**Hand-over after customer visit: two-axis rotation table for calibrating MEMS IMUs**

The customer makes small inertial measurement units. Each one must be turned about two crossing axes, through fixed positions, steady rates and slow sways, to find its bias, scale factor and misalignment. Their present tables are far too big for the benches.

**Needs**
- Payload up to 150 g, usually 70 g.
- At least 250° of travel on each axis, with any of the IMU's six faces brought uppermost.
- Smooth from a creep to 50°/s, with sways up to 1 Hz within that rate.
- Position within 2 arc minutes. Rate steady to 0.1°/s over a second.
- On command, both axes hold level with no power.
- On a stop or power loss, motion dies away by itself. A runaway must damage neither IMU nor wiring.
- IMUs are changed from above and return to the same attitude within 5 arc minutes.
- Survives a 100 N hand leaning on any moving frame.

**Fits into**
- 170 × 170 × 140 mm at rest, host lead excluded, under a hinged hood with 180 mm clear height while running. 2.5 kg at most.
- A flat bench plate, which they will drill to suit us.
- 24 V DC, 48 W, with a 24 V enable line. RS422 host lead with a 15-way Micro-D plug (MIL-DTL-83513 pattern).
- The IMU: 44 × 51 × 22 mm, four M3 threads in its base on 36 × 25 mm, two 2 mm dowel holes 36 mm apart midway between the screw rows. 5 V, 1.5 W, RS422 and a timing pulse.

Clean laboratory, room temperature. About 100 a year. A premium product: accuracy comes before price.

**Our side:** an ordinary instrument firm, with machining, sheet work, printing and assembly in house, and outside suppliers for castings, mouldings, extrusions, gears, grinding, heat treatment, finishes, electronics and catalogue motion parts.

**Design reasoning**

## What the axes must do

Six faces up means ±90° on one axis and −90…180° on the other. I set the outer axis to ±140° and the inner to −140…180°.

A 1 Hz sway that peaks at 50°/s (0.87 rad/s) needs 2π × 0.87 = 5.5 rad/s².

The hand is the worst structural load: 100 N at the end of the tilting frame, 63 mm from the outer axis, is 6.3 N m. No motor of this size resists that. A free axis turns away, and a locked one must take it.

## Choosing the arrangement

| Choice | Taken | Rejected, and why |
|---|---|---|
| Support | Both ends of each axis | One-sided arm: 100 N at 90 mm puts 9 N m on a 12 mm wide bearing pair, at least 0.75 kN a bearing |
| Drive | Direct torque motor | Gears: 2 arc minutes at a 15 mm radius is 9 µm, less than ordinary small gears' backlash |
| Leads | Slip rings in hollow shafts | Cable loops: they drag on the axis, and a runaway winds them up |
| Holding level | Latching taper pin | Friction brake: it holds anywhere, but does not find level |
| Outer bearing seats | Both in one fixed ring | Separate pods on the uprights: two bores to align at every build |

The fixed ring also guards the turning frame and ties the uprights together.

## Fitting it under the hood

Along the outer axis, from the centre: 39 mm to the frame's face, 9 mm gap, 22 mm drum, 5 mm cap. That is 75 mm, so 150 mm overall.

The frame sweeps a 65 mm radius. With a 30 mm base box and 2 mm of clearance, the axis stands at 65 + 2 + 30 = 97 mm. The sweep tops out at 162 mm. The ring's 135 mm bore leaves 2.4 mm round the frame's outermost screw heads.

## Drums shared by both axes

Motor and encoder sit at opposite ends of each axis, so no drum is longer than 22 mm. All drums are 50 mm across, and both axes use the same shafts, housings and caps.

- **Encoder end:** a matched pair of 71901 angular contact bearings fixes the shaft. The encoder is centred in the same housing.
- **Motor end:** a 6901 slides in its seat under a 20 N wave spring, so lengths need not match. It comes out through the stator's 26 mm bore.

| | Outer | Inner |
|---|---|---|
| Moving mass with 150 g IMU, estimate | 0.93 kg | 0.42 kg |
| Inertia if all of it sat at the largest radius | 0.93 × 0.065² = 3.9 × 10⁻³ kg m² | 0.42 × 0.033² = 0.5 × 10⁻³ kg m² |
| Sway torque | 22 mN m | 3 mN m |
| Motor, rated / peak | 80 / 240 mN m | 80 / 240 mN m |

The rest covers bearing and slip ring drag, which must be measured. There are no rubbing seals, because stick-slip would spoil slow rates.

A 20-bit encoder resolves 1.2 arc seconds. Centring matters more: 5 µm of offset at the disc's 15.5 mm radius is 1.1 arc minutes. So the encoder senses all round its ring, and each table's errors are mapped against a polygon.

## Balancing the IMU

The IMU's centre lies 12 mm above the axes, which leaves room below for a counterweight. Unbalanced, 150 g there would load the motor with 0.15 × 9.81 × 12 = 18 mN m.

A brass weight hangs under the cradle, with one 1 mm brass plate for each further 10 g: two plates at 70 g, ten at 150 g. Two are fitted; eight more come in the box, with pairs of M3 screws 14, 16, 18 and 20 mm long to suit the stack. At ten, the screw heads still clear the frame by 1 mm. The weight slides 4 mm either way along the inner axis, and two brass rods on the frame trim the remainder in that direction. Nothing trims an IMU that is heavy to one side of the inner axis: 1 mm off centre at 150 g leaves 1.5 mN m to the motor.

## Holding level and stopping

Each lock is a solenoid that latches at both ends of its stroke, so it holds without power. Its tapered pin seats without play in a hardened bush 29.5 mm from the axis. The bush is set in epoxy round the seated pin, so no hole position has to be exact.

The hand's 6.3 N m becomes 6.3 / 0.0295 = 214 N on the outer pin. Bending at the guide's mouth is 214 × 2.5 / 4.2 = 127 MPa, which steel bears. The lock's hollow M6 neck, where it leaves the 7 mm body, is worse off: 214 × 10 / 10 = 214 MPa before the thread's notch, if the nut relieves nothing. Its steel and the nut's share must be settled with the lock's maker, or the neck made thicker. The taper also turns 214 N into 29 N of push-back against a 1.5 N latch, so friction must keep the pin in. It acts at the cone and again in the guide, which presses on the pin at least as hard. That asks for a coefficient of (29 − 1.5) / (2 × 214) = 0.06, and greased steel gives about 0.1; the hand test must show that the pin stays in. A slimmer taper would hold better, but could jam in the bush.

When the enable line or supply drops, relays short both motors and they brake themselves. There are no end stops: both axes clear a full turn.

## Getting wires to the IMU

Leads climb two 8 mm tubes beside the uprights to the outer drums. Two 12-way slip rings pass power and signals to the frame, where the leads lie in grooves. A third takes the IMU's lines to the cradle. In-line sockets under the caps, and the board's own sockets, let each unit be unplugged.

## Pieces, materials, processes

At 100 a year, tooling for castings would not pay, and the seats would need machining anyway.

| Pieces | Material | Process, and what it asks |
|---|---|---|
| Base, guard ring | 6061-T6, black anodised | Milled from billet; rounded pocket corners, masked seats |
| Middle frame, cradle, IMU carrier | 7075-T6, black anodised | Milled; opposite bores cut in line |
| Shafts, bearing housings | 303 stainless | Turned, milled, ground; expansion nearer the bearings' than aluminium's |
| Rotor spacers, lock nuts | 303 stainless | Turned |
| Caps, retainers | 6061-T6 | Turned, drilled |
| Shaft nuts, trim pieces | C360 brass | Turned; does not gall on stainless |
| Lock bushes | 420 stainless | Turned, hardened, ground |
| Lead plates, bottom cover | 5052-H32 sheet | Laser cut, flat |
| Counterweight; balance plates | C360; C260 brass | Milled; laser cut |
| Harness tubes; heat bar | 6061-T6 | Sawn; milled |
| Control board | FR4 | Four layers, assembled outside |

Bought: motors, encoders, bearings, slip rings, connectors and fasteners. The solenoid locks are made to order.

The uprights are 5 mm thick. With 100 N sideways at axis height, shared by two, the section through the windows sees 50 × 52.5 / 149 = 18 MPa.

## Building and changing the IMU

1. Hold the cradle in the middle frame. Build the inner axis from outside, through its drums.
2. Hold that frame in the ring and build the outer axis the same way.
3. Lay the leads, close the caps, and cure the lock bushes with both axes level and pins seated.
4. Pass the plugs down the tubes, set the ring on its dowels and screw it down. Fit the board, then the cover.

To change an IMU, lock both axes, take out four screws and lift its carrier 50 mm on its jumper. While tightening, push the IMU on its carrier, and then the carrier on the cradle, towards the end with the IMU's plug, so that the dowels always bear on the same side. Removing the whole ring is slower: base and plugs must be opened first.

## Check against the brief

| Target | Verdict |
|---|---|
| 250° each, six faces up | Met: 280° and 320°. Face down lies exactly at the inner limit |
| 50°/s, 1 Hz sway | Met on inertia: 22 of 80 mN m. Drag and smoothness to be tested |
| 2 arc minutes, 0.1°/s | To be tested, after mapping |
| 150 g payload | Room provided, and the eight further plates and longer screws come in the box; balance to be tested |
| Level hold without power | Latched by design; to be tested |
| Stop on power loss | To be tested. Shorted motors slow an axis but do not hold it |
| Runaway | Missed until a speed trip is in. There is nothing to strike, and no lead winds up. But the motor gives 0.24 N m at 1 A, so 24 V could drive it to about 24 / 0.24 = 100 rad/s. The frame's end would then pass the ring at 0.065 × 100 = 6.5 m/s and could injure a hand under the raised hood. A speed trip that works without the controller must drop the motor relays soon above 50°/s; how it senses speed and its delay have to be worked out, and it takes room on the board. To be tested with the trip in: slip rings and IMU must bear the speed reached before it shorts the motors |
| IMU attitude, 5 arc minutes | Missed at the worst: 0.02 mm of play over 51 mm plus 0.02 mm over 36 mm of dowel spacing gives 3.3 either way, so two fittings can differ by 6.5. Pushing both towards the plug's end while tightening should cure it; to be tested |
| 100 N hand | To be tested. The uprights see 18 MPa and the outer pin 127 MPa, but the lock's neck, at 214 MPa before its notch, and the bearings under load are unproven, and so is whether the outer pin stays seated; that is the weakest point |
| 170 × 170 × 140 mm, 180 mm running | Met: 150 × 147 × 125 mm, 162 mm running |
| 2.5 kg | Met on estimate: about 1.9 kg, budget 2.2 kg; to be weighed |
| 24 V, 48 W | Met at rated torque: 0.9 A, or 22 W. Missed at the peak: both motors together take 2.2 A × 24 V = 53 W. The controller must let only one at a time above its rating, and pulse no lock meanwhile: 0.9 + (1 − 0.33) = 1.6 A, or 38 W. That limit isn't in the model yet |
| IMU, host and bench interfaces | Met: M3 on 36 × 25 mm, 2 mm dowels 36 mm apart, 5 V supply of 0.5 A for the 0.3 A needed, RS422 and timing lines, 15-way Micro-D with the enable line, flat base with four M4 holes. The IMU is changed from above |
| 100 a year, premium | Processes suit the number; not costed |

## A pin that may back out, an axis that may race

The model below still has no speed trip and no power limit, and the pin's hold and its lock's neck are unproven. All four hold up release: no table goes to the customer until the trip and the limit are in, the neck is settled, and the hand and runaway tests are passed.

design.py (build123d, millimetres) builds the pieces and their assembly, and ends with product, the parts list, where each made piece names the folder of its shop programs. Its other words: bodies: what moves as one, the first standing still; joins: how the copies of a body hold; joints: a tree, each at 0 in the pose drawn; after: joints that move first; cables: drawn only; order: each copy with the way it comes from, and how far; show: about six seconds of the product at work; in_place: wound, tied or threaded where it sits; yearly: how many are made in a year; spec: the ratings, loads, sizes and flows of such a product; drives: what moves each axis; tools: tool points with their payload. Part 1 of 3:

FILE: design.py
"""Two-axis position and rate table for calibrating MEMS IMUs: two direct drives, two ring encoders, two electric zero locks, three slip rings."""
from math import acos, ceil, copysign, cos, pi, radians, sin, sqrt, tan

from build123d import *


# ---- Axes
AXIS_Z = 97  # where the two axes cross
TILT = -3
OUTER_RANGE, INNER_RANGE = (-140, 140), (-140, 180)  # the controller's limits, from level; on their slip rings both axes clear a full turn, so a runaway strikes nothing

# ---- Threads and dowels: pitch, clearance hole and lead of each size
PITCH = {2: 0.4, 2.5: 0.45, 3: 0.5, 4: 0.7}
CLEAR = {2: 2.2, 2.5: 2.7, 3: 3.4, 4: 4.5}
DOWEL_LEAD = {2: 0.35, 2.5: 0.4, 3: 0.5}
LEAD_IN, M2_DEEP, DOWEL_D, DOWEL_DEEP = 0.3, 5, 2.5, 3  # each dowel stops on the flat floor of a blind hole
PRESS, SLIP = -0.02, 0.02  # reamed holes for m6 pins: where they are pressed, and where they locate or are bonded

# ---- Base. Its open edges, and those of ring and middle frame, are broken 0.2 on the mill
BOX_L, BOX_W, BOX_H, BOX_R = 104, 110, 30, 2.5
FLANGE_L, FLANGE_W, FLANGE_T, FLANGE_R, FLANGE_BLEND = 126, 70, 5, 4, 3.1
MOUNT_HOLES = [(x, y) for x in (-58, 58) for y in (-28, 28)]  # for M4
MOUNT_DOWELS, MOUNT_DOWEL_D = [(-58, -20), (58, 20)], 3  # H7
UPRIGHT_T, UPRIGHT_W = 5, 90
UPRIGHT_X = BOX_L / 2 - UPRIGHT_T
WAIST_Y, WAIST_Z, WAIST_R = 52.5, 50.4, 20.5
WINDOW_D, WINDOW_Y, WINDOW_Z = 11, 15, 44.5
PAD_OUT, PAD_W, PAD_H, PAD_R = 6, 13, 10, 2
SADDLE_D, SADDLE_R = 50.4, 4  # its corners are rounded clear of the drum's blends, so that the ring lies on the pads alone
TUBE_D, TUBE_PLACES = 8, [(46.2, 0), (-46.2, 0)]  # harness tubes, let into the uprights
TUBE_BLEND = 2  # a bead of epoxy on each side blends a tube into its upright, where no cutter reaches
TUBE_WALL, TUBE_L, TUBE_SEAT_D, LINER_T = 0.5, 49.5, 8.1, 0.2  # the leads' plugs, 5 x 2.8 in section, pass it end first
BAY_L, BAY_W, BAY_H, BAY_R = 82, 102, 22, 3.2  # room for the board
PLUG_BAY_L, PLUG_BAY_W, BAR_BAY_W = 98, 69, 9.5  # and for its plugs and its heat bar
COVER_L, COVER_W, COVER_T, COVER_R, COVER_SUNK, COVER_PLAY = 101, 106, 3, 4, 0.2, 0.2
COVER_SCREWS, COVER_HEAD_D = [(x, y) for x in (-45.5, 45.5) for y in (-38, 38)], 5.6
BOARD_SCREWS = [(x, y) for x in (-35, 35) for y in (-47, 47)]
POST_R, POST_H, POST_THREAD, LUG_THREAD, PAD_THREAD = 3.5, 2, 7, 6.5, 8.5
STUDS, STUD_Z = (-43, 0, 43), 13
BOSS_W, BOSS_TOP, BOSS_X, BOSS_R = 29, 17, 59, 1.5

# ---- J30J-15 Micro-D connector (MIL-DTL-83513 pattern)
MICRO_W, MICRO_H, MICRO_T, MICRO_SCREWS, MICRO_Z = 23.5, 7.8, 2.4, 18.2, 11.5
MICRO_BODY, MICRO_SHELL, MICRO_GAP, MICRO_PLAY = (13.97, 6.86), (13.4, 6), 4.8, 0.5  # the rear body at the standard's largest

# ---- Control board, its sockets and its heat bar
BOARD_L, BOARD_W, BOARD_T, BOARD_R = 78, 101, 1.6, 3
BOARD_Z = BAY_H - POST_H
SOCKET_X, SOCKET_DEEP, SOCKET_H, PLUG_OUT = 38.2, 4.25, 2.9, 2  # JST SH, 1 mm pitch
# Ways, end of the board, y. No two are alike. Motor, encoder and lock are the outer axis'; power and signal go on to the slip rings.
SOCKETS = {"host": (12, -1, 0), "signal": (13, -1, -16.5), "encoder": (6, -1, -30), "lock": (4, -1, 20), "motor": (5, 1, -25), "power": (9, 1, 15)}
BAR_L, BAR_T, BAR_LOW, BAR_NOTCH_D, BAR_PAD_L = 91, 6, 9, 9, 56
GAP_PAD_T, BAR_GAP = 2, 1.6  # the pad is squeezed by a fifth
BAR_TOP = BOARD_Z - BOARD_T - BAR_GAP

# ---- Drums, all four of one diameter. U runs outward along the axis from a drum's inner face.
DRUM_D = 50
OUTER_X, OUTER_LONG = 48, 22
INNER_Y, INNER_LONG = 38, 20
DRUM_BORE, DRUM_PILOT, DRUM_FLOOR = 42, 33, 4  # both H7
DRUM_BLEND = 3
CAP_T, CAP_RISE, CAP_FOOT_D, CAP_TOP_D, CAP_EDGE = 2, 3, 39, 31, 0.3
CAP_SCREW_R, CAP_HEAD_D = 22.8, 3.8
SPIGOT_H, SPIGOT_BORE, CAP_ROOM_D, CAP_ROOM_H = 0.8, 39, 30, 3.5
DUCT_W, DUCT_D, DUCT_R = 10, 6, 20.8  # cable way along the bottom of an outer drum, wide enough for the plugs

# ---- Guard ring
RING_D, RING_BORE, RING_H = 147, 135, 25
RING_FLAT, RING_FLAT_R, RING_NECK_R, RING_CORNER = 64, 15, 4, 8
RING_SCREWS = [(x, y) for x in (-53, 53) for y in (-39, 39)]
RING_DOWELS, RING_DOWEL_DEEP = [(-50.5, -34), (50.5, 34)], 4
RING_CBORE_D, RING_CBORE_H = 8, 12
UPRIGHT_TOP = AXIS_Z - RING_H / 2

# ---- Middle frame
LINK_U = -9  # the face of the link that a drum carries
FRAME_X, FRAME_Y, FRAME_H, FRAME_WALL = OUTER_X + LINK_U, 44, 25, 5
FRAME_R, FRAME_INNER_R = 6, 5.5
BARREL_R, BARREL_ANGLE, BARREL_D, BARREL_U, ROOT_ANGLE = 29.5, 35, 10, 15, 20
BARREL_X, BARREL_Z = BARREL_R * cos(radians(BARREL_ANGLE)), BARREL_R * sin(radians(BARREL_ANGLE))
TRIM_PLACE, ROD_PLACES = (BARREL_X, BARREL_Z), [(-BARREL_X, -BARREL_Z), (BARREL_X, -BARREL_Z)]
SCALLOP_R, SCALLOP_X = 14, 39.5
GROOVE_W, GROOVE_DEEP, GROOVE_Z, GROOVE_KNEE = 3, 3, -6, 20
SLOT_X, NOTCH_X, NOTCH_U = 21.5, 19.2, 15.5

# ---- Cradle and IMU
CRADLE_Y, CHEEK_T, CHEEK_D = INNER_Y + LINK_U, 3, 27
SEAT_W, SEAT_Z, SEAT_T = 58, -3, 6
WELL_W, WELL_ENDS, WELL_DEEP, WELL_R = 19, (-18.5, 20.5), 3.5, 5.1  # the IMU's jumper lies in it in a loop
HUB_W, HUB_Y, HUB_LOW, HUB_TOP, HUB_R = 20, 22, -12, 9, 3.1
ARM_W, LUG_W, LUG_HEAD_D, LUG_R, LUG_Y = 7.6, 7, 8, 24.3, 32  # the lug has an eye for tying a test lead
IMU_W, IMU_H, IMU_BACK, IMU_FRONT, IMU_NOSE, IMU_EAR_Y, IMU_EDGE = 44, 22, -20, 17, 19.5, 25.5, 4
IMU_EAR_X, IMU_EAR_W, IMU_TAIL_W, IMU_CREASE_X, IMU_FALL = 13.5, 6, 9, 10, 1
IMU_SCREWS, IMU_THREAD = [(x, y) for x in (-18, 18) for y in (-14, 11)], 7.5
IMU_DOWELS, IMU_DOWEL_D = [(-18, -1.5), (18, -1.5)], 2
IMU_PLUG_Y, IMU_PLUG_Z = 21, 18
# The IMU is changed from above, with both axes locked at zero: four screws free its carrier, which lifts 50 on the jumper's loop.
# That brings the plug's jackscrews clear of lug and drum; the IMU is unscrewed from the carrier on the bench.
CARRIER_T, CARRIER_R, CARRIER_X, IMU_HEAD_ROOM = 4, 3, 25.5, 6.5
CARRIER_SCREWS, CARRIER_DOWELS = ([(copysign(CARRIER_X, x), y) for x, y in places] for places in (IMU_SCREWS, IMU_DOWELS))
IMU_Z = SEAT_Z + CARRIER_T
# The counterweight balances both axes. Its height is made up with plates, one for each 10 g of payload, to ten at 150 g;
# slid along its slots it shifts the outer axis' balance by 170 g mm either way, and the brass rods trim the last 50.
WEIGHT_W, WEIGHT_L, WEIGHT_T, WEIGHT_R, WEIGHT_SLIDE, SHEET_T, SHEET_COUNT = 36, 20, 6, 2, 4, 1, 2
WEIGHT_X, WEIGHT_Y, WEIGHT_PITCH, WEIGHT_THREAD = 1, 4.5, 27, 4
WEIGHT_SCREW_L = 2 * ceil((WEIGHT_T + SHEET_COUNT * SHEET_T + WEIGHT_THREAD) / 2)  # the screws go with the stack, in stock lengths
WEIGHT_SCREWS = [(WEIGHT_X + way * WEIGHT_PITCH / 2, WEIGHT_Y) for way in (-1, 1)]

# ---- Shafts, bearings, motors and encoders
SHAFT_D, SHAFT_BORE, SHAFT_END, SHAFT_PITCH, SHAFT_FLAT, SHAFT_FLAT_U = 12, 7, 18, 0.5, 5.5, 8.7
SHAFT_FLANGE_D, SHAFT_FLANGE_T, SHAFT_SUNK, SHAFT_SCREW_R, SHOULDER_D = 23.8, 2, 1, 9.6, 15  # the flange passes the floating bearing's seat
SHAFT_U, SHAFT_RECESS_D, SHAFT_SPIGOT_D, SHAFT_SPIGOT_L = LINK_U - SHAFT_SUNK, 24.4, 10, 2
EASE_END, EASE_DEEP = (3.5, 3.5 * GROOVE_Z / GROOVE_KNEE), 1
RELIEF_W, RELIEF_D = 1.1, 11.2
BEARING_D, BEARING_W, BEARING_U = 24, 6, -3.5  # 71901 and 6901
FLOAT_SEAT_D = BEARING_D + 0.014  # 24 G6, in which the 6901 slides
SHIM_T = 0.2  # a matched pair is 11.5 to 12 wide: two like shims, 0.2 to 0.7, make both its rings up to 12.2
LIP_U = BEARING_U + 2 * BEARING_W + SHIM_T
NOSE_U, NOSE_R, LIP_D, HOUSING_D = -5.5, 3, 21, 41.6  # the lip's bore, H6, is the encoder's pilot
HOUSING_SCREW_R, HOUSING_SEAT_U, HOUSING_SLOT_W = 18.6, 5.2, 5
PIN_D, PIN_R = 3, 19.4  # it clocks a housing, and the encoder on it
RETAINER_SCREW_R, NIP = 14.1, 0.1  # the shimmed pair stands out of its housing by the nip
SPRING_T, SNAP_D, SNAP_T, SNAP_W, SNAP_GROOVE_W = 1, 25, 1, 1.75, 1.1  # SB 24 snap ring; it comes out through the stator's bore
SNAP_U = BEARING_U + BEARING_W + SPRING_T
FLOAT_BACK_U, FLOAT_RIM_D, KEY_W, KEY_H = 7, 39.6, 3, 1.2  # a key on the rim clocks the stator
STACK_U, STACK_L, STATOR_BORE, COIL_H, ROTOR_D, ROTOR_U = 9.5, 6, 26, 1.5, 25.2, 9
LEAD_R, LEAD_U, OUTLET_H = 17.5, 18, 2.1
ENCODER_U, ENCODER_T, ENCODER_D, ENCODER_FLAT, ENCODER_SCREW_R, DISC_D, ENCODER_SPIGOT = 10, 2.5, 41, 17.5, 18.3, 31, 1
NUT_U, NUT_D, NUT_SLOT_W, NUT_SLOT_R = STACK_U + STACK_L, 18, 2.6, 7.8
SPACER_D = 15.5

# ---- Slip rings in the shafts, and the plates under the caps that hold their stubs and carry the in-line sockets
CAPSULE_D, CAPSULE_L, CAPSULE_SEAT_D, CAPSULE_WAYS = 7.9, 18, 8, 12
CAPSULE_U, STUB_D, STUB_FLATS, STUB_U = SHAFT_END - CAPSULE_L, 4.5, 3.7, OUTER_LONG - SPIGOT_H
PLATE_D, PLATE_T, FORK_PLAY, TAB_W, TAB_R, TAB_PLAY = 28, 0.8, 0.3, 3, 21.7, 0.2
PLATE_SUNK = SPIGOT_H + PLATE_T + 0.05  # the cap's spigot keeps its three tabs in their notches
# The in-line sockets are of the board's type, soldered to their leads and potted. Their mouths: under the outer caps, under the inner ones, in the cradle's well
IMU_WAYS, OUTER_MOUTH, AXIS_MOUTH, SIDE_MOUTH, WELL_MOUTH = 8, (0, -10.2), (-9.4, GROOVE_Z), (7.2, 1), (-4.3, 8)

# ---- Locks and trim screws
LOCK_HEAD_D, LOCK_HEAD_T, LOCK_D, LOCK_BODY_L, LOCK_L = 8, 1.5, 7, 13.5, 21
LOCK_PIN_D, LOCK_PIN_L, LOCK_GUIDE_PLAY, LOCK_STROKE, LOCK_TIP_U = 3.5, 14, 0.005, 3, -6.5
LOCK_TIP_D, LOCK_CONE_L = 2.9, 2.2  # the latch spring seats this cone in the bush's, without play; zero itself is read from the encoder
LOCK_CBORE_D, LOCK_SLOT_W, LOCK_SLOT_U, LOCK_SLOT_R = 10.5, 2, 13, (19, 26)
# A bush floats 0.15 each way in its hole. Its epoxy cures with the axis built and level and the pin seated, so the pin itself places it.
BUSH_D, BUSH_L, BUSH_BORE, BUSH_HOLE_D, BUSH_HEAD_D, BUSH_HEAD_T = 5, 4.5, 3, 5.3, 7, 1.5
LOCK_TAPER = (LOCK_PIN_D - LOCK_TIP_D) / LOCK_CONE_L
BUSH_MOUTH = LOCK_TIP_D + LOCK_TAPER * (LINK_U + BUSH_HEAD_T - LOCK_TIP_U + LOCK_STROKE)
BUSH_CONE_L = (BUSH_MOUTH - BUSH_BORE) / LOCK_TAPER
FINE_D, FINE_PITCH = 6, 0.75
KNURL_D, KNURL_L, KNURL_PITCH, KNURL_DEEP = 10, 5, 1, 0.3
TRIM_L, TRIM_OUT, HEAD_SLOT = 22, 1.5, 0.8
ROD_D, ROD_L, ROD_HEAD_L, ROD_U, THUMB_U, THUMB_D, THUMB_H, THUMB_L = 6, 19.5, 4, 17, 3.5, 7, 4, 4
# A thumb screw's tip stands in a closed flat, which keeps its rod within this travel: 2 clear of the ring, 1 clear of the cradle.
ROD_TRAVEL, ROD_FLAT_DEEP, ROD_CBORE_D = (13, 18), 0.8, 8.2
ROD_FLAT_Y, ROD_FLAT_ENDS = ROD_D / 2 - ROD_FLAT_DEEP, (THUMB_U - ROD_TRAVEL[1] - 1.25, THUMB_U - ROD_TRAVEL[0] + 1.25)
ROD_CBORE_U = ROD_TRAVEL[0] - ROD_HEAD_L

# ---- Leads, and the silicone that holds them and closes their ways into the drums
BEND_R, LEAD_D, RIBBON_T, LEAD_LIFT, SIDE_X = 4.7, 1.5, 0.55, 0.9, SLOT_X + 1.5
PLATE_TOP = PLATE_T - PLATE_SUNK  # from a drum's rim
INNER_LEVEL = INNER_LONG + PLATE_TOP + SOCKET_H / 2  # where leads enter the inner drums' sockets
ENCODER_LEAD_U, LOCK_KNEE, LOCK_LEAD = ENCODER_U + 1.2, (13.5, INNER_LEVEL), (26, 14)  # the last two: radius, U
STAKE_Y, STAKE_L, STAKE_T, STAKE_R, IMU_LEAD_Y = 30, 14, 2.3, 21.2, IMU_PLUG_Y + 1.2

UP, DOWN = (Align.CENTER, Align.CENTER, Align.MIN), (Align.CENTER, Align.CENTER, Align.MAX)


def polar(radius, count, start=45):
    """Points at even steps on a circle."""
    return [(radius * cos(radians(start + 360 * k / count)), radius * sin(radians(start + 360 * k / count))) for k in range(count)]


def drum_plane(x, y, z=0):
    """A drum's own frame: on its inner face, Z outward along its axis, Y up."""
    out = Vector(x, y, 0).normalized()
    return Plane((x, y, z), x_dir=Vector(0, 0, 1).cross(out), z_dir=out)


OUTER_MOTOR, OUTER_ENCODER = drum_plane(OUTER_X, 0), drum_plane(-OUTER_X, 0)
INNER_MOTOR, INNER_ENCODER = drum_plane(0, INNER_Y), drum_plane(0, -INNER_Y)
CAP_SCREWS, SHAFT_SCREWS, RETAINER_SCREWS, ENCODER_SCREWS = polar(CAP_SCREW_R, 4), polar(SHAFT_SCREW_R, 4), polar(RETAINER_SCREW_R, 4), polar(ENCODER_SCREW_R, 3, 90)
SHAFT_DOWEL, OUTER_LOCK, INNER_LOCK = polar(SHAFT_SCREW_R, 1, -80)[0], (-BARREL_R, 0), (-BARREL_X, BARREL_Z)
HOUSING_SCREWS, HOUSING_DOWEL, TABS = polar(HOUSING_SCREW_R, 4), (PIN_R, 0), polar(TAB_R, 3, 0)


def section(*corners):
    """Half the section of a round piece, from (diameter, z) corners."""
    with BuildSketch(Plane.XZ) as half:
        Polygon(*[(d / 2, z) for d, z in corners], align=None)
    return half.sketch


def holes(plane, places, d, depth, mouth=0):
    """Holes that go down from a plane; mouth is the diameter of a 90 degree countersink."""
    with Locations(plane), Locations(*places):
        Cylinder(d / 2, depth, align=DOWN, mode=Mode.SUBTRACT)
        if mouth:
            Cone(d / 2, mouth / 2, (mouth - d) / 2, align=DOWN, mode=Mode.SUBTRACT)


def tapped(plane, places, d, depth, drilled=None):
    """Threads that end in their core holes, which are three pitches deeper as a rule."""
    holes(plane, places, d, depth)
    holes(plane, places, d - PITCH[d], drilled or depth + 3 * PITCH[d])


def upward(z):
    """A plane for holes that go up."""
    return Plane((0, 0, z), (1, 0, 0), (0, 0, -1))


def inner_corners(outline):
    """The re-entrant corners of a sketch."""
    face, found = outline.faces()[0], []
    for corner in face.vertices():
        round_it = [face.is_inside(Vector(corner) + Vector(x, y)) for x, y in polar(0.05, 24, 7)]
        if sum(round_it) > 13:
            found.append(corner)
    return found


def bore_drum(drum, long):
    """The bores and threads of a drum: pilot and floor for the bearing housing, stator seat, cap screws, notches for the lead plate."""
    rim, floor = drum.offset(long), drum.offset(DRUM_FLOOR)
    holes(rim, [(0, 0)], DRUM_BORE, long - DRUM_FLOOR, DRUM_BORE + 2 * LEAD_IN)
    holes(floor, [(0, 0)], DRUM_PILOT, DRUM_FLOOR, DRUM_PILOT + 2 * LEAD_IN)
    holes(floor, HOUSING_SCREWS, 2.5, DRUM_FLOOR)
    holes(floor, [HOUSING_DOWEL], PIN_D + PRESS, DOWEL_DEEP)
    tapped(rim, CAP_SCREWS, 2, M2_DEEP)
    extrude(rim * tabs(TAB_W), amount=-PLATE_SUNK, mode=Mode.SUBTRACT)


def tabs(wide):
    """Three spokes with round ends."""
    with BuildSketch() as spokes:
        for x, y in TABS:
            SlotCenterPoint((x / 2, y / 2), (x, y), wide)
    return spokes.sketch


def duct(less=0):
    """The section of the cable way in an outer drum."""
    with BuildSketch() as slot:
        with Locations((0, -DUCT_R)):
            SlotOverall(DUCT_W - 2 * less, DUCT_D - 2 * less)
    return slot.sketch


def seat_shaft(drum):
    """Recess, seat, threads and dowel hole for a shaft's flange, in the link that the drum carries."""
    holes(drum.offset(LINK_U), [(0, 0)], SHAFT_RECESS_D, SHAFT_SUNK)
    holes(drum.offset(SHAFT_U), [(0, 0)], SHAFT_SPIGOT_D, SHAFT_SPIGOT_L, SHAFT_SPIGOT_D + 2 * LEAD_IN)
    tapped(drum.offset(SHAFT_U), SHAFT_SCREWS, 2, M2_DEEP)
    holes(drum.offset(SHAFT_U), [SHAFT_DOWEL], DOWEL_D + PRESS, DOWEL_DEEP)


def lock_slot(place):
    """The ends of the slot that takes a lock's lead into its drum."""
    return [Vector(*place) * radius / BARREL_R for radius in LOCK_SLOT_R]


def cut_lock_slot(drum, long, place):
    inner, outer = lock_slot(place)
    with BuildSketch(drum.offset(long)) as slot:
        SlotCenterPoint((inner + outer) / 2, outer, LOCK_SLOT_W)
    extrude(slot.sketch, amount=LOCK_SLOT_U - long, mode=Mode.SUBTRACT)


def make_base():
    with BuildPart() as base:
        with BuildSketch():
            RectangleRounded(BOX_L, BOX_W, BOX_R)
        extrude(amount=BOX_H)
        with BuildSketch() as foot:  # flanges, blended into the end walls
            RectangleRounded(BOX_L, BOX_W, BOX_R)
            RectangleRounded(FLANGE_L, FLANGE_W, FLANGE_R)
            fillet(inner_corners(foot.sketch_local), FLANGE_BLEND)
        extrude(amount=FLANGE_T)
        for side in (-1, 1):
            inside = drum_plane(side * UPRIGHT_X, 0)
            with BuildSketch(inside) as upright:  # waisted upright, with a saddle for the drum
                with Locations((0, BOX_H)):
                    Rectangle(UPRIGHT_W, UPRIGHT_TOP - BOX_H, align=(Align.CENTER, Align.MIN))
                    Rectangle(2 * WAIST_Y, WAIST_R, align=(Align.CENTER, Align.MIN))
                with Locations((-WAIST_Y, WAIST_Z), (WAIST_Y, WAIST_Z)):
                    Circle(WAIST_R, mode=Mode.SUBTRACT)
                with Locations((0, AXIS_Z)):
                    Circle(SADDLE_D / 2, mode=Mode.SUBTRACT)
                fillet([v for v in upright.vertices().group_by(Axis.Y)[-1] if abs(v.X) < SADDLE_D / 2], SADDLE_R)
            extrude(amount=UPRIGHT_T)
            with BuildSketch(Plane.XY.offset(UPRIGHT_TOP)) as pads:  # pads under the ring
                with Locations(*[(side * (BOX_L + PAD_OUT) / 2, way * (UPRIGHT_W - PAD_W) / 2) for way in (-1, 1)]):
                    Rectangle(PAD_OUT, PAD_W)
                fillet([v for v in pads.vertices() if abs(v.X) > BOX_L / 2 + 1], PAD_R)
            extrude(amount=-PAD_H)
            holes(inside.offset(UPRIGHT_T), [(-WINDOW_Y, WINDOW_Z), (WINDOW_Y, WINDOW_Z)], WINDOW_D, UPRIGHT_T)
        wall = drum_plane(-BOX_L / 2, 0)
        with BuildSketch(wall) as boss:  # connector boss
            with Locations((0, FLANGE_T)):
                Rectangle(BOSS_W, BOSS_TOP - FLANGE_T, align=(Align.CENTER, Align.MIN))
            fillet(boss.vertices().group_by(Axis.Y)[-1], BOSS_R)
        extrude(amount=BOSS_X - BOX_L / 2)
        with BuildSketch() as bay:  # bay for the board, its plugs and the heat bar; the corners take the cover's screws
            Rectangle(BAY_L, BAY_W)
            Rectangle(PLUG_BAY_L, PLUG_BAY_W)
            with Locations((0, -BAY_W / 2)):
                Rectangle(PLUG_BAY_L, BAR_BAY_W, align=(Align.CENTER, Align.MIN))
            fillet(bay.vertices(), BAY_R)
        extrude(amount=BOARD_Z, mode=Mode.SUBTRACT)
        with BuildSketch() as roof:  # its roof, with ledges for the board in the corners
            ledge_x, ledge_y = (v - POST_R for v in BOARD_SCREWS[-1])
            Rectangle(2 * ledge_x, BAY_W)
            Rectangle(BAY_L, 2 * ledge_y)
            Rectangle(PLUG_BAY_L, PLUG_BAY_W)
            fillet(roof.vertices(), BAY_R)
        extrude(amount=BAY_H, mode=Mode.SUBTRACT)
        with BuildSketch():
            RectangleRounded(COVER_L, COVER_W, COVER_R)
        extrude(amount=COVER_T + COVER_SUNK, mode=Mode.SUBTRACT)
        boss_face = drum_plane(-BOSS_X, 0, MICRO_Z)
        for size, depth in (((MICRO_W, MICRO_H), MICRO_T), (MICRO_BODY, BOSS_X - PLUG_BAY_L / 2)):
            with BuildSketch(boss_face):
                RectangleRounded(*(v + MICRO_PLAY for v in size), 1.6)
            extrude(amount=-depth, mode=Mode.SUBTRACT)
        holes(boss_face, [(-MICRO_SCREWS / 2, 0), (MICRO_SCREWS / 2, 0)], 2, BOSS_X - PLUG_BAY_L / 2)
        top = Plane.XY.offset(UPRIGHT_TOP)
        tapped(top, RING_SCREWS, 4, PAD_THREAD, PAD_H)
        holes(top, RING_DOWELS, DOWEL_D + PRESS, RING_DOWEL_DEEP)
        holes(top, TUBE_PLACES, TUBE_SEAT_D, UPRIGHT_TOP - BAY_H)
        tapped(upward(BOARD_Z), BOARD_SCREWS, 3, POST_THREAD, BOX_H - BOARD_Z)
        holes(Plane.XY.offset(FLANGE_T), MOUNT_HOLES, CLEAR[4], FLANGE_T)
        holes(Plane.XY.offset(FLANGE_T), MOUNT_DOWELS, MOUNT_DOWEL_D, FLANGE_T)
        tapped(upward(COVER_T + COVER_SUNK), COVER_SCREWS, 2.5, LUG_THREAD)
        holes(drum_plane(0, -BOX_W / 2, STUD_Z), [(x, 0) for x in STUDS], CLEAR[2.5], (BOX_W - BAY_W) / 2)
    return base.part


def make_guard_ring():
    with BuildPart() as ring:
        with BuildSketch() as plan:
            Circle(RING_D / 2)
            Rectangle(2 * RING_FLAT, 2 * RING_D, mode=Mode.INTERSECT)
            fillet([v for v in plan.vertices() if abs(abs(v.X) - RING_FLAT) < 0.01], RING_FLAT_R)
        extrude(amount=RING_H / 2, both=True)
        flat_u = RING_FLAT - OUTER_X
        for drum in (OUTER_MOTOR, OUTER_ENCODER):
            with BuildSketch(drum) as end:  # drum, blended into the ring's top and bottom
                Circle(DRUM_D / 2)
                Rectangle(DRUM_D + 3 * RING_NECK_R, RING_H)
                fillet(inner_corners(end.sketch_local), DRUM_BLEND)
            extrude(amount=OUTER_LONG)
            with BuildSketch(Plane(drum.origin, drum.y_dir, -drum.x_dir)) as neck:  # and into its outside
                with Locations((DRUM_D / 2, -flat_u)):
                    Rectangle(4 * RING_NECK_R, 2 * RING_NECK_R, align=(Align.MIN, Align.MAX))
                fillet(neck.vertices().group_by(Axis.X)[0].sort_by(Axis.Y)[-1], RING_NECK_R)
            revolve(axis=Axis(drum.origin, drum.z_dir), mode=Mode.SUBTRACT)
        with BuildSketch() as opening:
            Circle(RING_BORE / 2)
            Rectangle(2 * OUTER_X, 2 * RING_D, mode=Mode.INTERSECT)
            fillet(opening.vertices(), RING_CORNER)
        extrude(amount=RING_H / 2, both=True, mode=Mode.SUBTRACT)
        for drum in (OUTER_MOTOR, OUTER_ENCODER):
            bore_drum(drum, OUTER_LONG)
            extrude(drum * duct(), amount=OUTER_LONG, mode=Mode.SUBTRACT)
        rim = OUTER_ENCODER.offset(OUTER_LONG)
        holes(rim, [OUTER_LOCK], LOCK_CBORE_D, OUTER_LONG - BARREL_U)
        holes(OUTER_ENCODER.offset(BARREL_U), [OUTER_LOCK], LOCK_D, BARREL_U, LOCK_D + 2 * LEAD_IN)
        cut_lock_slot(OUTER_ENCODER, OUTER_LONG, OUTER_LOCK)
        top = Plane.XY.offset(RING_H / 2)
        holes(top, RING_SCREWS, CLEAR[4], RING_H)
        holes(top, RING_SCREWS, RING_CBORE_D, RING_CBORE_H)
        holes(upward(-RING_H / 2), [(x, -y) for x, y in RING_DOWELS], DOWEL_D + SLIP, RING_DOWEL_DEEP + 1)
    return ring.part


def make_middle_frame():
    with BuildPart() as frame:
        with BuildSketch():
            RectangleRounded(2 * FRAME_X, 2 * FRAME_Y, FRAME_R)
        extrude(amount=FRAME_H / 2, both=True)
        with BuildSketch(INNER_MOTOR) as end:  # the motor drum's blends
            Circle(DRUM_D / 2)
            Rectangle(DRUM_D + 2 * DRUM_BLEND, FRAME_H)
            fillet(inner_corners(end.sketch_local), DRUM_BLEND + 0.1)
        extrude(amount=FRAME_Y - INNER_Y)
        with BuildSketch(INNER_ENCODER) as barrels:  # four barrels round the encoder drum
            RectangleRounded(2 * BARREL_X + BARREL_D, 2 * BARREL_Z + BARREL_D, BARREL_D / 2)
            with Locations((-SCALLOP_X, 0), (SCALLOP_X, 0)):
                Circle(SCALLOP_R, mode=Mode.SUBTRACT)
            Circle(DRUM_D / 2)
            fillet(inner_corners(barrels.sketch_local), DRUM_BLEND + 0.1)
        extrude(amount=BARREL_U)
        with BuildSketch(INNER_ENCODER) as roots:  # their roots slope down to the frame, and blend into it
            top_x, top_z = BARREL_X + BARREL_D / 2 * cos(radians(ROOT_ANGLE)), BARREL_Z + BARREL_D / 2 * sin(radians(ROOT_ANGLE))
            with Locations(*[Rot(0, 0, turn) * Pos(0, (FRAME_H / 2 + top_z) / 2) for turn in (0, 180)]):
                Trapezoid(2 * (top_x + (top_z - FRAME_H / 2) * tan(radians(ROOT_ANGLE))), top_z - FRAME_H / 2, 90 - ROOT_ANGLE)
            Rectangle(2 * (FRAME_X - FRAME_R + 0.5), FRAME_H)
            fillet(inner_corners(roots.sketch_local), DRUM_BLEND + 0.1)
        extrude(amount=FRAME_Y - INNER_Y)
        for drum in (INNER_MOTOR, INNER_ENCODER):
            with Locations(drum):
                Cylinder(DRUM_D / 2, INNER_LONG, align=UP)
        with BuildSketch():
            RectangleRounded(2 * (FRAME_X - FRAME_WALL), 2 * INNER_Y, FRAME_INNER_R)
        extrude(amount=FRAME_H / 2, both=True, mode=Mode.SUBTRACT)
        for drum in (INNER_MOTOR, INNER_ENCODER):
            bore_drum(drum, INNER_LONG)
        ends = INNER_ENCODER.offset(BARREL_U)
        holes(ends, [TRIM_PLACE], FINE_D, BARREL_U + 1)
        holes(ends, ROD_PLACES, ROD_CBORE_D, BARREL_U - ROD_CBORE_U)
        holes(INNER_ENCODER.offset(ROD_CBORE_U), ROD_PLACES, ROD_D, ROD_CBORE_U + 1, ROD_D + 2 * LEAD_IN)
        holes(upward(-BARREL_Z - BARREL_D / 2), [(x, INNER_Y + THUMB_U) for x, z in ROD_PLACES], 2.5, BARREL_D / 2)
        holes(ends, [INNER_LOCK], LOCK_D, BARREL_U + 1, LOCK_D + 2 * LEAD_IN)
        cut_lock_slot(INNER_ENCODER, INNER_LONG, INNER_LOCK)
        for drum in (OUTER_MOTOR, OUTER_ENCODER):
            seat_shaft(drum)
            side = drum.offset(LINK_U)
            with BuildSketch(side):  # cable grooves from the shaft round to both drums
                for way in (-1, 1):
                    SlotCenterPoint((way * GROOVE_KNEE / 2, GROOVE_Z / 2), (0, 0), GROOVE_W)
                    SlotCenterPoint((way * (GROOVE_KNEE + FRAME_Y) / 2, GROOVE_Z), (way * FRAME_Y, GROOVE_Z), GROOVE_W)
            extrude(amount=-GROOVE_DEEP, mode=Mode.SUBTRACT)
            for way in (-1, 1):
                for start, floor in ((FRAME_Y + 0.5, SLOT_X), (INNER_Y + NOTCH_U, NOTCH_X)):
                    with BuildSketch(side):
                        with Locations((way * (start + INNER_LONG / 2), GROOVE_Z)):
                            SlotOverall(INNER_LONG, GROOVE_W)
                    extrude(amount=floor - FRAME_X, mode=Mode.SUBTRACT)
        holes(OUTER_MOTOR.offset(SHAFT_U), [(0, 0)], SHAFT_SPIGOT_D, 2 * FRAME_X)  # H7, for both shafts
        holes(OUTER_ENCODER.offset(LINK_U), [OUTER_LOCK], BUSH_HOLE_D, FRAME_WALL + 1)
    return frame.part


def make_cradle():
    cheek_y = CRADLE_Y - CHEEK_T
    with BuildPart() as cradle:
        with BuildSketch(INNER_ENCODER.offset(LINK_U)) as arm:  # cheek with the lock's arm
            Circle(CHEEK_D / 2)
            SlotCenterPoint([v / 2 for v in INNER_LOCK], INNER_LOCK, ARM_W)
            fillet(inner_corners(arm.sketch_local), HUB_R)
        extrude(amount=HUB_Y - CRADLE_Y)
        with BuildSketch(INNER_MOTOR.offset(LINK_U)) as lug:  # cheek with the lug
            Circle(CHEEK_D / 2)
            Rectangle(LUG_W, LUG_R, align=(Align.CENTER, Align.MIN))
            with Locations((0, LUG_R)):
                Circle(LUG_HEAD_D / 2)
            fillet(inner_corners(lug.sketch_local), HUB_R)
        extrude(amount=HUB_Y - CRADLE_Y)
        with BuildSketch():  # both are thinned, but for a hub that takes the shaft's screws
            with GridLocations(HUB_W + SEAT_W, 0, 2, 1):
                RectangleRounded(SEAT_W, 2 * cheek_y, HUB_R)
        extrude(amount=BARREL_R, both=True, mode=Mode.SUBTRACT)
        for z, align in ((HUB_TOP, UP), (HUB_LOW, DOWN)):
            with Locations((0, 0, z)):
                Box(SEAT_W, 2 * cheek_y, LUG_R, align=align, mode=Mode.SUBTRACT)
        with Locations((0, 0, SEAT_Z)):
            Box(SEAT_W, 2 * cheek_y, SEAT_T, align=DOWN)
        with BuildSketch(INNER_MOTOR.offset(LINK_U)):
            add(lug.sketch_local)
            with Locations((0, CHEEK_D / 2 + 1.5)):
                Rectangle(CHEEK_D, CHEEK_D, align=(Align.CENTER, Align.MIN), mode=Mode.INTERSECT)
        extrude(amount=LUG_Y - CRADLE_Y)
        with BuildSketch(Plane.XY.offset(SEAT_Z)):  # room for the IMU's tail and for its cable
            with Locations((0, -HUB_Y + HUB_R)):
                RectangleRounded(IMU_TAIL_W + 0.6, 2 * (cheek_y - HUB_Y + HUB_R), HUB_R)
            with Locations((0, HUB_Y - HUB_R)):
                SlotOverall(2 * (cheek_y - HUB_Y + HUB_R), 2 * HUB_R, rotation=90)
        extrude(amount=HUB_TOP - SEAT_Z, mode=Mode.SUBTRACT)
        for drum in (INNER_MOTOR, INNER_ENCODER):
            seat_shaft(drum)
        holes(INNER_MOTOR.offset(SHAFT_U), [(0, 0)], SHAFT_SPIGOT_D, 2 * CRADLE_Y)  # H7, for both shafts
        holes(INNER_MOTOR.offset(LUG_Y - INNER_Y), [(0, LUG_R)], 2, LUG_Y - cheek_y)
        holes(INNER_ENCODER.offset(LINK_U), [INNER_LOCK], BUSH_HOLE_D, CHEEK_T)
        seat = Plane.XY.offset(SEAT_Z)
        with BuildSketch(seat):  # well for the jumper
            with Locations((0, sum(WELL_ENDS) / 2)):
                RectangleRounded(WELL_W, WELL_ENDS[1] - WELL_ENDS[0], WELL_R)
        extrude(amount=-WELL_DEEP, mode=Mode.SUBTRACT)
        holes(seat, IMU_SCREWS, IMU_HEAD_ROOM, SEAT_T)
        holes(seat, CARRIER_DOWELS, DOWEL_D + PRESS, DOWEL_DEEP)
        holes(seat, CARRIER_SCREWS + WEIGHT_SCREWS, 3, SEAT_T)
    return cradle.part


def make_carrier():
    with BuildPart() as carrier:
        with BuildSketch():
            with Locations((0, (IMU_BACK + IMU_FRONT) / 2)):
                RectangleRounded(SEAT_W, IMU_FRONT - IMU_BACK, CARRIER_R)
            with Locations(CARRIER_DOWELS[1]), Locations((DOWEL_D, 0)):  # one of the cradle's dowels stands in a slot
                SlotCenterToCenter(2 * DOWEL_D + 1, DOWEL_D + SLIP, mode=Mode.SUBTRACT)
        extrude(amount=CARRIER_T)
        top = Plane.XY.offset(CARRIER_T)
        holes(top, IMU_SCREWS + CARRIER_SCREWS, CLEAR[3], CARRIER_T)
        holes(top, IMU_DOWELS, IMU_DOWEL_D + SLIP, DOWEL_DEEP)
        holes(upward(0), [(x, -y) for x, y in CARRIER_DOWELS[:1]], DOWEL_D + SLIP, CARRIER_T, DOWEL_D + 2 * LEAD_IN)
    return carrier.part


def make_cap():
    with BuildPart() as cap:
        spigot, top = DRUM_BORE - 0.06, CAP_T + CAP_RISE
        revolve(section((0, CAP_ROOM_H), (CAP_ROOM_D, CAP_ROOM_H), (SPIGOT_BORE, 0), (SPIGOT_BORE, -SPIGOT_H),
                        (spigot - 2 * LEAD_IN, -SPIGOT_H), (spigot, LEAD_IN - SPIGOT_H), (spigot, 0), (DRUM_D - 2 * CAP_EDGE, 0), (DRUM_D, CAP_EDGE),
                        (DRUM_D, CAP_T), (CAP_FOOT_D, CAP_T), (CAP_TOP_D, top), (0, top)), Axis.Z)
        holes(Plane.XY.offset(CAP_T), CAP_SCREWS, CLEAR[2], CAP_T, CAP_HEAD_D)
    return cap.part


def make_shaft():
    with BuildPart() as shaft:
        spigot, tip, back, c = SHAFT_SPIGOT_D - 0.015, SHAFT_U - SHAFT_SPIGOT_L, SHAFT_U + SHAFT_FLANGE_T, LEAD_IN
        revolve(section((SHAFT_BORE + 2 * c, tip), (spigot - 2 * c, tip), (spigot, tip + c), (spigot, SHAFT_U), (SHAFT_FLANGE_D, SHAFT_U),
                        (SHAFT_FLANGE_D, back), (SHOULDER_D, back), (SHOULDER_D, BEARING_U),
                        (SHAFT_D, BEARING_U), (SHAFT_D, NUT_U - RELIEF_W), (RELIEF_D, NUT_U - RELIEF_W), (RELIEF_D, NUT_U), (SHAFT_D, NUT_U),
                        (SHAFT_D, SHAFT_END - 0.4), (SHAFT_D - 0.8, SHAFT_END), (CAPSULE_SEAT_D + 2 * c, SHAFT_END), (CAPSULE_SEAT_D, SHAFT_END - c),
                        (CAPSULE_SEAT_D, CAPSULE_U), (SHAFT_BORE, CAPSULE_U), (SHAFT_BORE, tip + c)), Axis.Z)
        with BuildSketch(Plane.XY.offset(SHAFT_U)):  # the cables leave sideways through the spigot
            for way in (-1, 1):
                SlotCenterPoint((way * GROOVE_KNEE / 2, GROOVE_Z / 2), (0, 0), GROOVE_W)
        extrude(amount=-SHAFT_SPIGOT_L, mode=Mode.SUBTRACT)
        with BuildSketch(Plane.XY.offset(SHAFT_U)):  # room for their bend
            for way in (-1, 1):
                SlotCenterPoint((way * EASE_END[0] / 2, EASE_END[1] / 2), (0, 0), GROOVE_W)
        extrude(amount=EASE_DEEP, mode=Mode.SUBTRACT)
        with Locations((0, SHAFT_FLAT, SHAFT_FLAT_U)):  # flat that drives the rotor
            Box(SHAFT_D, 1, SHAFT_END, align=(Align.CENTER, Align.MIN, Align.MIN), mode=Mode.SUBTRACT)
        holes(Plane.XY.offset(back), SHAFT_SCREWS, CLEAR[2], SHAFT_FLANGE_T)
        holes(Plane.XY.offset(back), [SHAFT_DOWEL], DOWEL_D + SLIP, SHAFT_FLANGE_T)
    return shaft.part


def cut_housing_flange(top):
    """Pockets and holes for a bearing housing's screws, the slot for its dowel and the cable notch."""
    with BuildSketch(Plane.XY.offset(HOUSING_SEAT_U)) as pockets:
        with PolarLocations(HOUSING_SCREW_R + HOUSING_SLOT_W / 2, 4, 45):
            SlotCenterToCenter(HOUSING_SLOT_W, HOUSING_SLOT_W)
    extrude(pockets.sketch, amount=top - HOUSING_SEAT_U, mode=Mode.SUBTRACT)
    with BuildSketch(Plane.XY.offset(DRUM_FLOOR)) as slot:
        SlotCenterPoint((PIN_R + PIN_D, 0), HOUSING_DOWEL, PIN_D + SLIP)
    extrude(slot.sketch, amount=top - DRUM_FLOOR, mode=Mode.SUBTRACT)
    extrude(Plane.XY.offset(DRUM_FLOOR) * duct(), amount=top - DRUM_FLOOR, mode=Mode.SUBTRACT)
    holes(Plane.XY.offset(top), HOUSING_SCREWS, CLEAR[2.5], top - DRUM_FLOOR)


def make_fixed_housing():
    with BuildPart() as housing:
        pilot, face, c = DRUM_PILOT - 0.02, BEARING_U + NIP, LEAD_IN
        revolve(section((BEARING_D + 2 * c, face), (pilot - 2 * c, face), (pilot, face + c), (pilot, DRUM_FLOOR), (HOUSING_D, DRUM_FLOOR), (HOUSING_D, ENCODER_U),
                        (LIP_D + 2 * c, ENCODER_U), (LIP_D, ENCODER_U - c), (LIP_D, LIP_U), (BEARING_D, LIP_U), (BEARING_D, face + c)), Axis.Z)
        cut_housing_flange(ENCODER_U)
        holes(Plane.XY.offset(ENCODER_U), ENCODER_SCREWS, 2, ENCODER_U - DRUM_FLOOR)
        tapped(upward(face), RETAINER_SCREWS, 2, M2_DEEP)
    return housing.part


def make_floating_housing():
    with BuildPart() as housing:
        pilot, seat, wall, c = DRUM_PILOT - 0.02, FLOAT_SEAT_D, SNAP_U + SNAP_T, LEAD_IN
        revolve(section((seat + 2 * c, NOSE_U), (pilot, NOSE_U), (pilot, DRUM_FLOOR), (HOUSING_D, DRUM_FLOOR), (HOUSING_D, STACK_U), (FLOAT_RIM_D, STACK_U),
                        (FLOAT_RIM_D, FLOAT_BACK_U), (seat + 2 * c, FLOAT_BACK_U), (seat, FLOAT_BACK_U - c),
                        (seat, wall), (SNAP_D, wall), (SNAP_D, wall - SNAP_GROOVE_W), (seat, wall - SNAP_GROOVE_W), (seat, NOSE_U + c)), Axis.Z)
        fillet(housing.edges().group_by(Axis.Z)[0].sort_by(SortBy.RADIUS)[-1], NOSE_R)
        with BuildSketch(Plane.XY.offset(STACK_U)):  # key for the stator
            Circle(HOUSING_D / 2)
            Circle(FLOAT_RIM_D / 2, mode=Mode.SUBTRACT)
            Rectangle(HOUSING_D, KEY_W, align=(Align.MAX, Align.CENTER), mode=Mode.INTERSECT)
        extrude(amount=KEY_H)
        cut_housing_flange(STACK_U)
    return housing.part


def make_retainer():
    with BuildPart() as retainer:
        with Locations((0, 0, NOSE_U)):
            Cylinder(DRUM_PILOT / 2 - 0.1, BEARING_U - NOSE_U, align=UP)
        face = upward(NOSE_U)
        holes(face, [(0, 0)], LIP_D, BEARING_U - NOSE_U, LIP_D + 2 * LEAD_IN)
        holes(face, RETAINER_SCREWS, CLEAR[2], BEARING_U - NOSE_U, CAP_HEAD_D)
    return retainer.part


def make_rotor_spacer():
    with BuildPart() as spacer:
        foot, bore, c = BEARING_U + BEARING_W, SHAFT_D + 0.1, LEAD_IN
        revolve(section((bore + 2 * c, foot), (SPACER_D, foot), (SPACER_D, ROTOR_U), (bore, ROTOR_U), (bore, foot + c)), Axis.Z)
    return spacer.part


def make_shaft_nut():
    with BuildPart() as nut:
        revolve(section((SHAFT_D, NUT_U), (NUT_D, NUT_U), (NUT_D, SHAFT_END - LEAD_IN), (NUT_D - 2 * LEAD_IN, SHAFT_END), (SHAFT_D, SHAFT_END)), Axis.Z)
        with BuildSketch(Plane.XY.offset(NUT_U)):  # slots for a peg socket
            with PolarLocations(NUT_SLOT_R + NUT_SLOT_W, 4):
                SlotOverall(2 * NUT_SLOT_W, NUT_SLOT_W)
        extrude(amount=SHAFT_END - NUT_U, mode=Mode.SUBTRACT)
    return nut.part


def make_lead_plate():
    with BuildPart() as plate:
        with BuildSketch():
            add(tabs(TAB_W - TAB_PLAY))
            Circle(PLATE_D / 2)
            with Locations((0, -STUB_D / 2 - FORK_PLAY)):  # fork for the slip ring's stub, open for its leads
                Rectangle(STUB_FLATS + FORK_PLAY, PLATE_D, align=(Align.CENTER, Align.MIN), mode=Mode.SUBTRACT)
        extrude(amount=PLATE_T)
    return plate.part


def make_lock_bush():
    with BuildPart() as bush:
        c = LEAD_IN
        revolve(section((BUSH_BORE, -BUSH_L), (BUSH_D - 2 * c, -BUSH_L), (BUSH_D, c - BUSH_L), (BUSH_D, -BUSH_HEAD_T), (BUSH_HEAD_D, -BUSH_HEAD_T), (BUSH_HEAD_D, 0),
                        (BUSH_MOUTH + (2 - LOCK_TAPER) * c, 0), (BUSH_MOUTH - LOCK_TAPER * c, -c), (BUSH_BORE, -BUSH_CONE_L)), Axis.Z)
    return bush.part


def make_trim_screw():
    with BuildPart() as screw:
        revolve(section((0, -TRIM_L), (FINE_D - 1, -TRIM_L), (FINE_D, 0.5 - TRIM_L), (FINE_D, -1.5), (FINE_D - 1.1, -1.5), (FINE_D - 1.1, 0), (LOCK_HEAD_D, 0),
                        (LOCK_HEAD_D, LOCK_HEAD_T - LEAD_IN), (LOCK_HEAD_D - 2 * LEAD_IN, LOCK_HEAD_T), (0, LOCK_HEAD_T)), Axis.Z)
        with Locations((0, 0, LOCK_HEAD_T)):
            Box(2 * LOCK_HEAD_D, HEAD_SLOT, HEAD_SLOT, align=DOWN, mode=Mode.SUBTRACT)
    return screw.part


def make_trim_rod():
    with BuildPart() as rod:
        d = ROD_D - 0.05
        revolve(section((0, -ROD_L), (d - 1, -ROD_L), (d, 0.5 - ROD_L), (d, -ROD_HEAD_L), (LOCK_HEAD_D, -ROD_HEAD_L),
                        (LOCK_HEAD_D, -LEAD_IN), (LOCK_HEAD_D - 2 * LEAD_IN, 0), (0, 0)), Axis.Z)
        Box(2 * LOCK_HEAD_D, HEAD_SLOT, HEAD_SLOT, align=DOWN, mode=Mode.SUBTRACT)
        with Locations((0, -ROD_FLAT_Y, ROD_FLAT_ENDS[0])):  # closed flat for the thumb screw
            Box(ROD_D, ROD_D, ROD_FLAT_ENDS[1] - ROD_FLAT_ENDS[0], align=(Align.CENTER, Align.MAX, Align.MIN), mode=Mode.SUBTRACT)
    return rod.part


def knurl(d, foot, long):
    """A straight knurl."""
    with BuildSketch(Plane.XY.offset(foot)) as grooves:
        with PolarLocations(d / 2, round(pi * d / KNURL_PITCH)):
            RegularPolygon(KNURL_DEEP, 4)
    extrude(grooves.sketch, amount=long, mode=Mode.SUBTRACT)


def make_thumb_screw():
    with BuildPart() as screw:
        revolve(section((0, -THUMB_L), (1.9, -THUMB_L), (2.5, 0.3 - THUMB_L), (2.5, -0.8), (1.9, -0.8), (1.9, 0), (THUMB_D - 0.8, 0), (THUMB_D, 0.4),
                        (THUMB_D, THUMB_H - 0.4), (THUMB_D - 0.8, THUMB_H), (0, THUMB_H)), Axis.Z)
        knurl(THUMB_D, 0, THUMB_H)
    return screw.part


def make_knurled_nut():
    with BuildPart() as nut:
        Cylinder(KNURL_D / 2, KNURL_L, align=DOWN)
        chamfer(nut.edges().filter_by(GeomType.CIRCLE), 0.4)
        holes(Plane.XY, [(0, 0)], FINE_D, KNURL_L)
        knurl(KNURL_D, -KNURL_L, KNURL_L)
    return nut.part


def weight_outline():
    with BuildSketch() as outline:
        RectangleRounded(WEIGHT_W, WEIGHT_L, WEIGHT_R)
        with GridLocations(WEIGHT_PITCH, 0, 2, 1):
            SlotCenterToCenter(2 * WEIGHT_SLIDE, CLEAR[3], rotation=90, mode=Mode.SUBTRACT)
    return outline.sketch


def make_counterweight():
    with BuildPart() as weight:
        extrude(weight_outline(), amount=WEIGHT_T)
    return weight.part


def make_balance_plate():
    with BuildPart() as plate:
        extrude(weight_outline(), amount=SHEET_T)
    return plate.part


def make_harness_tube():
    with BuildPart() as tube:
        with BuildSketch():
            Circle(TUBE_D / 2)
            Circle(TUBE_D / 2 - TUBE_WALL, mode=Mode.SUBTRACT)
        extrude(amount=TUBE_L)
    return tube.part


def make_heat_bar():
    with BuildPart() as bar:
        with BuildSketch():
            with Locations((0, BAR_LOW)):
                Rectangle(BAR_L, BAR_TOP - BAR_LOW, align=(Align.CENTER, Align.MIN))
            with Locations(*[(x, BAR_TOP + BAR_GAP) for x, y in BOARD_SCREWS if y < 0]):  # room for the board's screws
                Circle(BAR_NOTCH_D / 2, mode=Mode.SUBTRACT)
        extrude(amount=-BAR_T)
        holes(Plane.XY, [(x, STUD_Z) for x in STUDS], 2.5, BAR_T)
    return bar.part


def make_bottom_cover():
    with BuildPart() as cover:
        with BuildSketch():
            RectangleRounded(COVER_L - 2 * COVER_PLAY, COVER_W - 2 * COVER_PLAY, COVER_R)
        extrude(amount=COVER_T)
        holes(Plane.XY.offset(COVER_T), COVER_SCREWS, CLEAR[2.5], COVER_T, COVER_HEAD_D)
    return cover.part

def make_control_board():
    with BuildPart() as board:
        with BuildSketch():
            RectangleRounded(BOARD_L, BOARD_W, BOARD_R)
        extrude(amount=BOARD_T)
        holes(Plane.XY.offset(BOARD_T), BOARD_SCREWS, 3.2, BOARD_T)
    return board.part


# ---- Bought parts
def make_stator():
    with BuildPart() as stator:
        top = STACK_U + STACK_L
        revolve(section((STATOR_BORE, STACK_U), (DRUM_BORE - 0.05, STACK_U), (DRUM_BORE - 0.05, top), (STATOR_BORE, top)), Axis.Z)
        with BuildSketch(Plane.XY.offset(STACK_U - COIL_H)):  # twelve coils
            with PolarLocations(16.4, 12):
                RectangleRounded(5, 6.6, 1.5)
        extrude(amount=STACK_L + 2 * COIL_H)
        with Locations((0, 1.5 - LEAD_R, top + COIL_H)):  # where the lead leaves
            Box(2, 3, OUTLET_H, align=UP)
        with Locations((0.2 - FLOAT_RIM_D / 2, 0, STACK_U)):  # keyway, behind a tooth
            Box(2, KEY_W + 0.1, STACK_L, align=(Align.MAX, Align.CENTER, Align.MIN), mode=Mode.SUBTRACT)
    return stator.part


def cut_shaft_bore(foot):
    """A rotor's bore: round up to the shaft's flat, D-shaped from there."""
    with BuildSketch(Plane.XY.offset(ROTOR_U)) as bore:
        Circle(SHAFT_D / 2 + 0.01)
        with Locations((0, SHAFT_FLAT + 0.02)):
            Rectangle(SHAFT_D, 1, align=(Align.CENTER, Align.MIN), mode=Mode.SUBTRACT)
    extrude(bore.sketch, amount=NUT_U - ROTOR_U, mode=Mode.SUBTRACT)
    if foot < ROTOR_U:
        holes(Plane.XY.offset(ROTOR_U), [(0, 0)], SHAFT_D + 0.02, ROTOR_U - foot)


def make_rotor():
    with BuildPart() as rotor:
        with BuildSketch(Plane.XY.offset(ROTOR_U)):  # fourteen magnets on a steel hub
            Circle(ROTOR_D / 2)
            with PolarLocations(ROTOR_D / 2, 14):
                Rectangle(4, 0.6, mode=Mode.SUBTRACT)
        extrude(amount=NUT_U - ROTOR_U)
        cut_shaft_bore(ROTOR_U)
    return rotor.part


def make_encoder_stator():
    with BuildPart() as stator:
        with BuildSketch(Plane.XY.offset(ENCODER_U)):
            Circle(ENCODER_D / 2)
            with Locations((0, -ENCODER_FLAT)):
                Rectangle(ENCODER_D, 5, align=(Align.CENTER, Align.MAX), mode=Mode.SUBTRACT)
            SlotCenterPoint((PIN_R + PIN_D, 0), HOUSING_DOWEL, PIN_D + SLIP, mode=Mode.SUBTRACT)
        extrude(amount=ENCODER_T)
        with Locations((0, 0, ENCODER_U)):  # centring spigot, 21 h6
            Cylinder((LIP_D - 0.01) / 2, ENCODER_SPIGOT, align=DOWN)
        top = Plane.XY.offset(ENCODER_U + ENCODER_T)
        holes(top, [(0, 0)], SPACER_D + 2, ENCODER_T + ENCODER_SPIGOT)
        holes(top, ENCODER_SCREWS, CLEAR[2], ENCODER_T)
    return stator.part


def make_encoder_rotor():
    with BuildPart() as rotor:
        disc = ENCODER_U + ENCODER_T + 0.5
        revolve(section((0, LIP_U), (SPACER_D, LIP_U), (SPACER_D, disc), (DISC_D, disc), (DISC_D, NUT_U), (0, NUT_U)), Axis.Z)
        cut_shaft_bore(LIP_U)
    return rotor.part


def make_inner_ring():
    with BuildPart() as ring:
        revolve(section((SHAFT_D + 0.6, 0), (15.8, 0), (15.8, BEARING_W), (SHAFT_D + 0.6, BEARING_W), (SHAFT_D, BEARING_W - 0.3), (SHAFT_D, 0.3)), Axis.Z)
    return ring.part


def make_outer_ring():
    with BuildPart() as ring:
        w, d = BEARING_W, BEARING_D
        revolve(section((15.9, 0.3), (20.2, 0.3), (20.2, 0), (d - 0.6, 0), (d, 0.3), (d, w - 0.3), (d - 0.6, w), (20.2, w), (20.2, w - 0.3), (15.9, w - 0.3)), Axis.Z)
    return ring.part


def make_shim(bore, outside):
    with BuildPart() as shim:
        revolve(section((bore, 0), (outside, 0), (outside, SHIM_T), (bore, SHIM_T)), Axis.Z)
    return shim.part


def make_capsule():
    with BuildPart() as capsule:
        revolve(section((0, CAPSULE_U), (CAPSULE_D, CAPSULE_U), (CAPSULE_D, SHAFT_END), (STUB_D + 0.06, SHAFT_END), (STUB_D + 0.06, CAPSULE_U + 2), (0, CAPSULE_U + 2)), Axis.Z)
    return capsule.part


def make_stub():
    with BuildPart() as stub:
        revolve(section((0, CAPSULE_U + 2), (STUB_D, CAPSULE_U + 2), (STUB_D, STUB_U), (0, STUB_U)), Axis.Z)
        with Locations((0, 0, SHAFT_END)), GridLocations(STUB_FLATS + 1, 0, 2, 1):
            Box(1, STUB_D, STUB_U - SHAFT_END, align=UP, mode=Mode.SUBTRACT)
    return stub.part


def make_wave_spring():
    with BuildPart() as spring:  # drawn flat, 0.2 into the snap ring that it presses on
        revolve(section((20.4, 0), (BEARING_D - 0.4, 0), (BEARING_D - 0.4, SPRING_T + 0.2), (20.4, SPRING_T + 0.2)), Axis.Z)
    return spring.part


def make_snap_ring():
    with BuildPart() as ring:
        with BuildSketch():
            Circle(SNAP_D / 2)
            Circle(SNAP_D / 2 - SNAP_W, mode=Mode.SUBTRACT)
            Rectangle(SNAP_D, 4, align=(Align.MIN, Align.CENTER), mode=Mode.SUBTRACT)
        extrude(amount=SNAP_T)
    return ring.part


def make_lock_solenoid():
    with BuildPart() as body:
        d, bore = LOCK_D - 0.03, LOCK_PIN_D + LOCK_GUIDE_PLAY
        floor = LOCK_TIP_U - BARREL_U + LOCK_PIN_L
        revolve(section((0, LOCK_HEAD_T), (LOCK_HEAD_D - 0.6, LOCK_HEAD_T), (LOCK_HEAD_D, LOCK_HEAD_T - 0.3), (LOCK_HEAD_D, 0), (d, 0), (d, -LOCK_BODY_L), (FINE_D, -LOCK_BODY_L),
                        (FINE_D, 0.4 - LOCK_L), (FINE_D - 0.8, -LOCK_L), (bore, -LOCK_L), (bore, floor), (0, floor)), Axis.Z)
        with Locations((0, 0, LOCK_HEAD_T)):
            Box(2 * LOCK_HEAD_D, HEAD_SLOT, HEAD_SLOT, align=DOWN, mode=Mode.SUBTRACT)
    return body.part


def make_lock_pin():
    with BuildPart() as pin:
        revolve(section((0, 0), (LOCK_TIP_D, 0), (LOCK_PIN_D, LOCK_CONE_L), (LOCK_PIN_D, LOCK_PIN_L), (0, LOCK_PIN_L)), Axis.Z)
    return pin.part
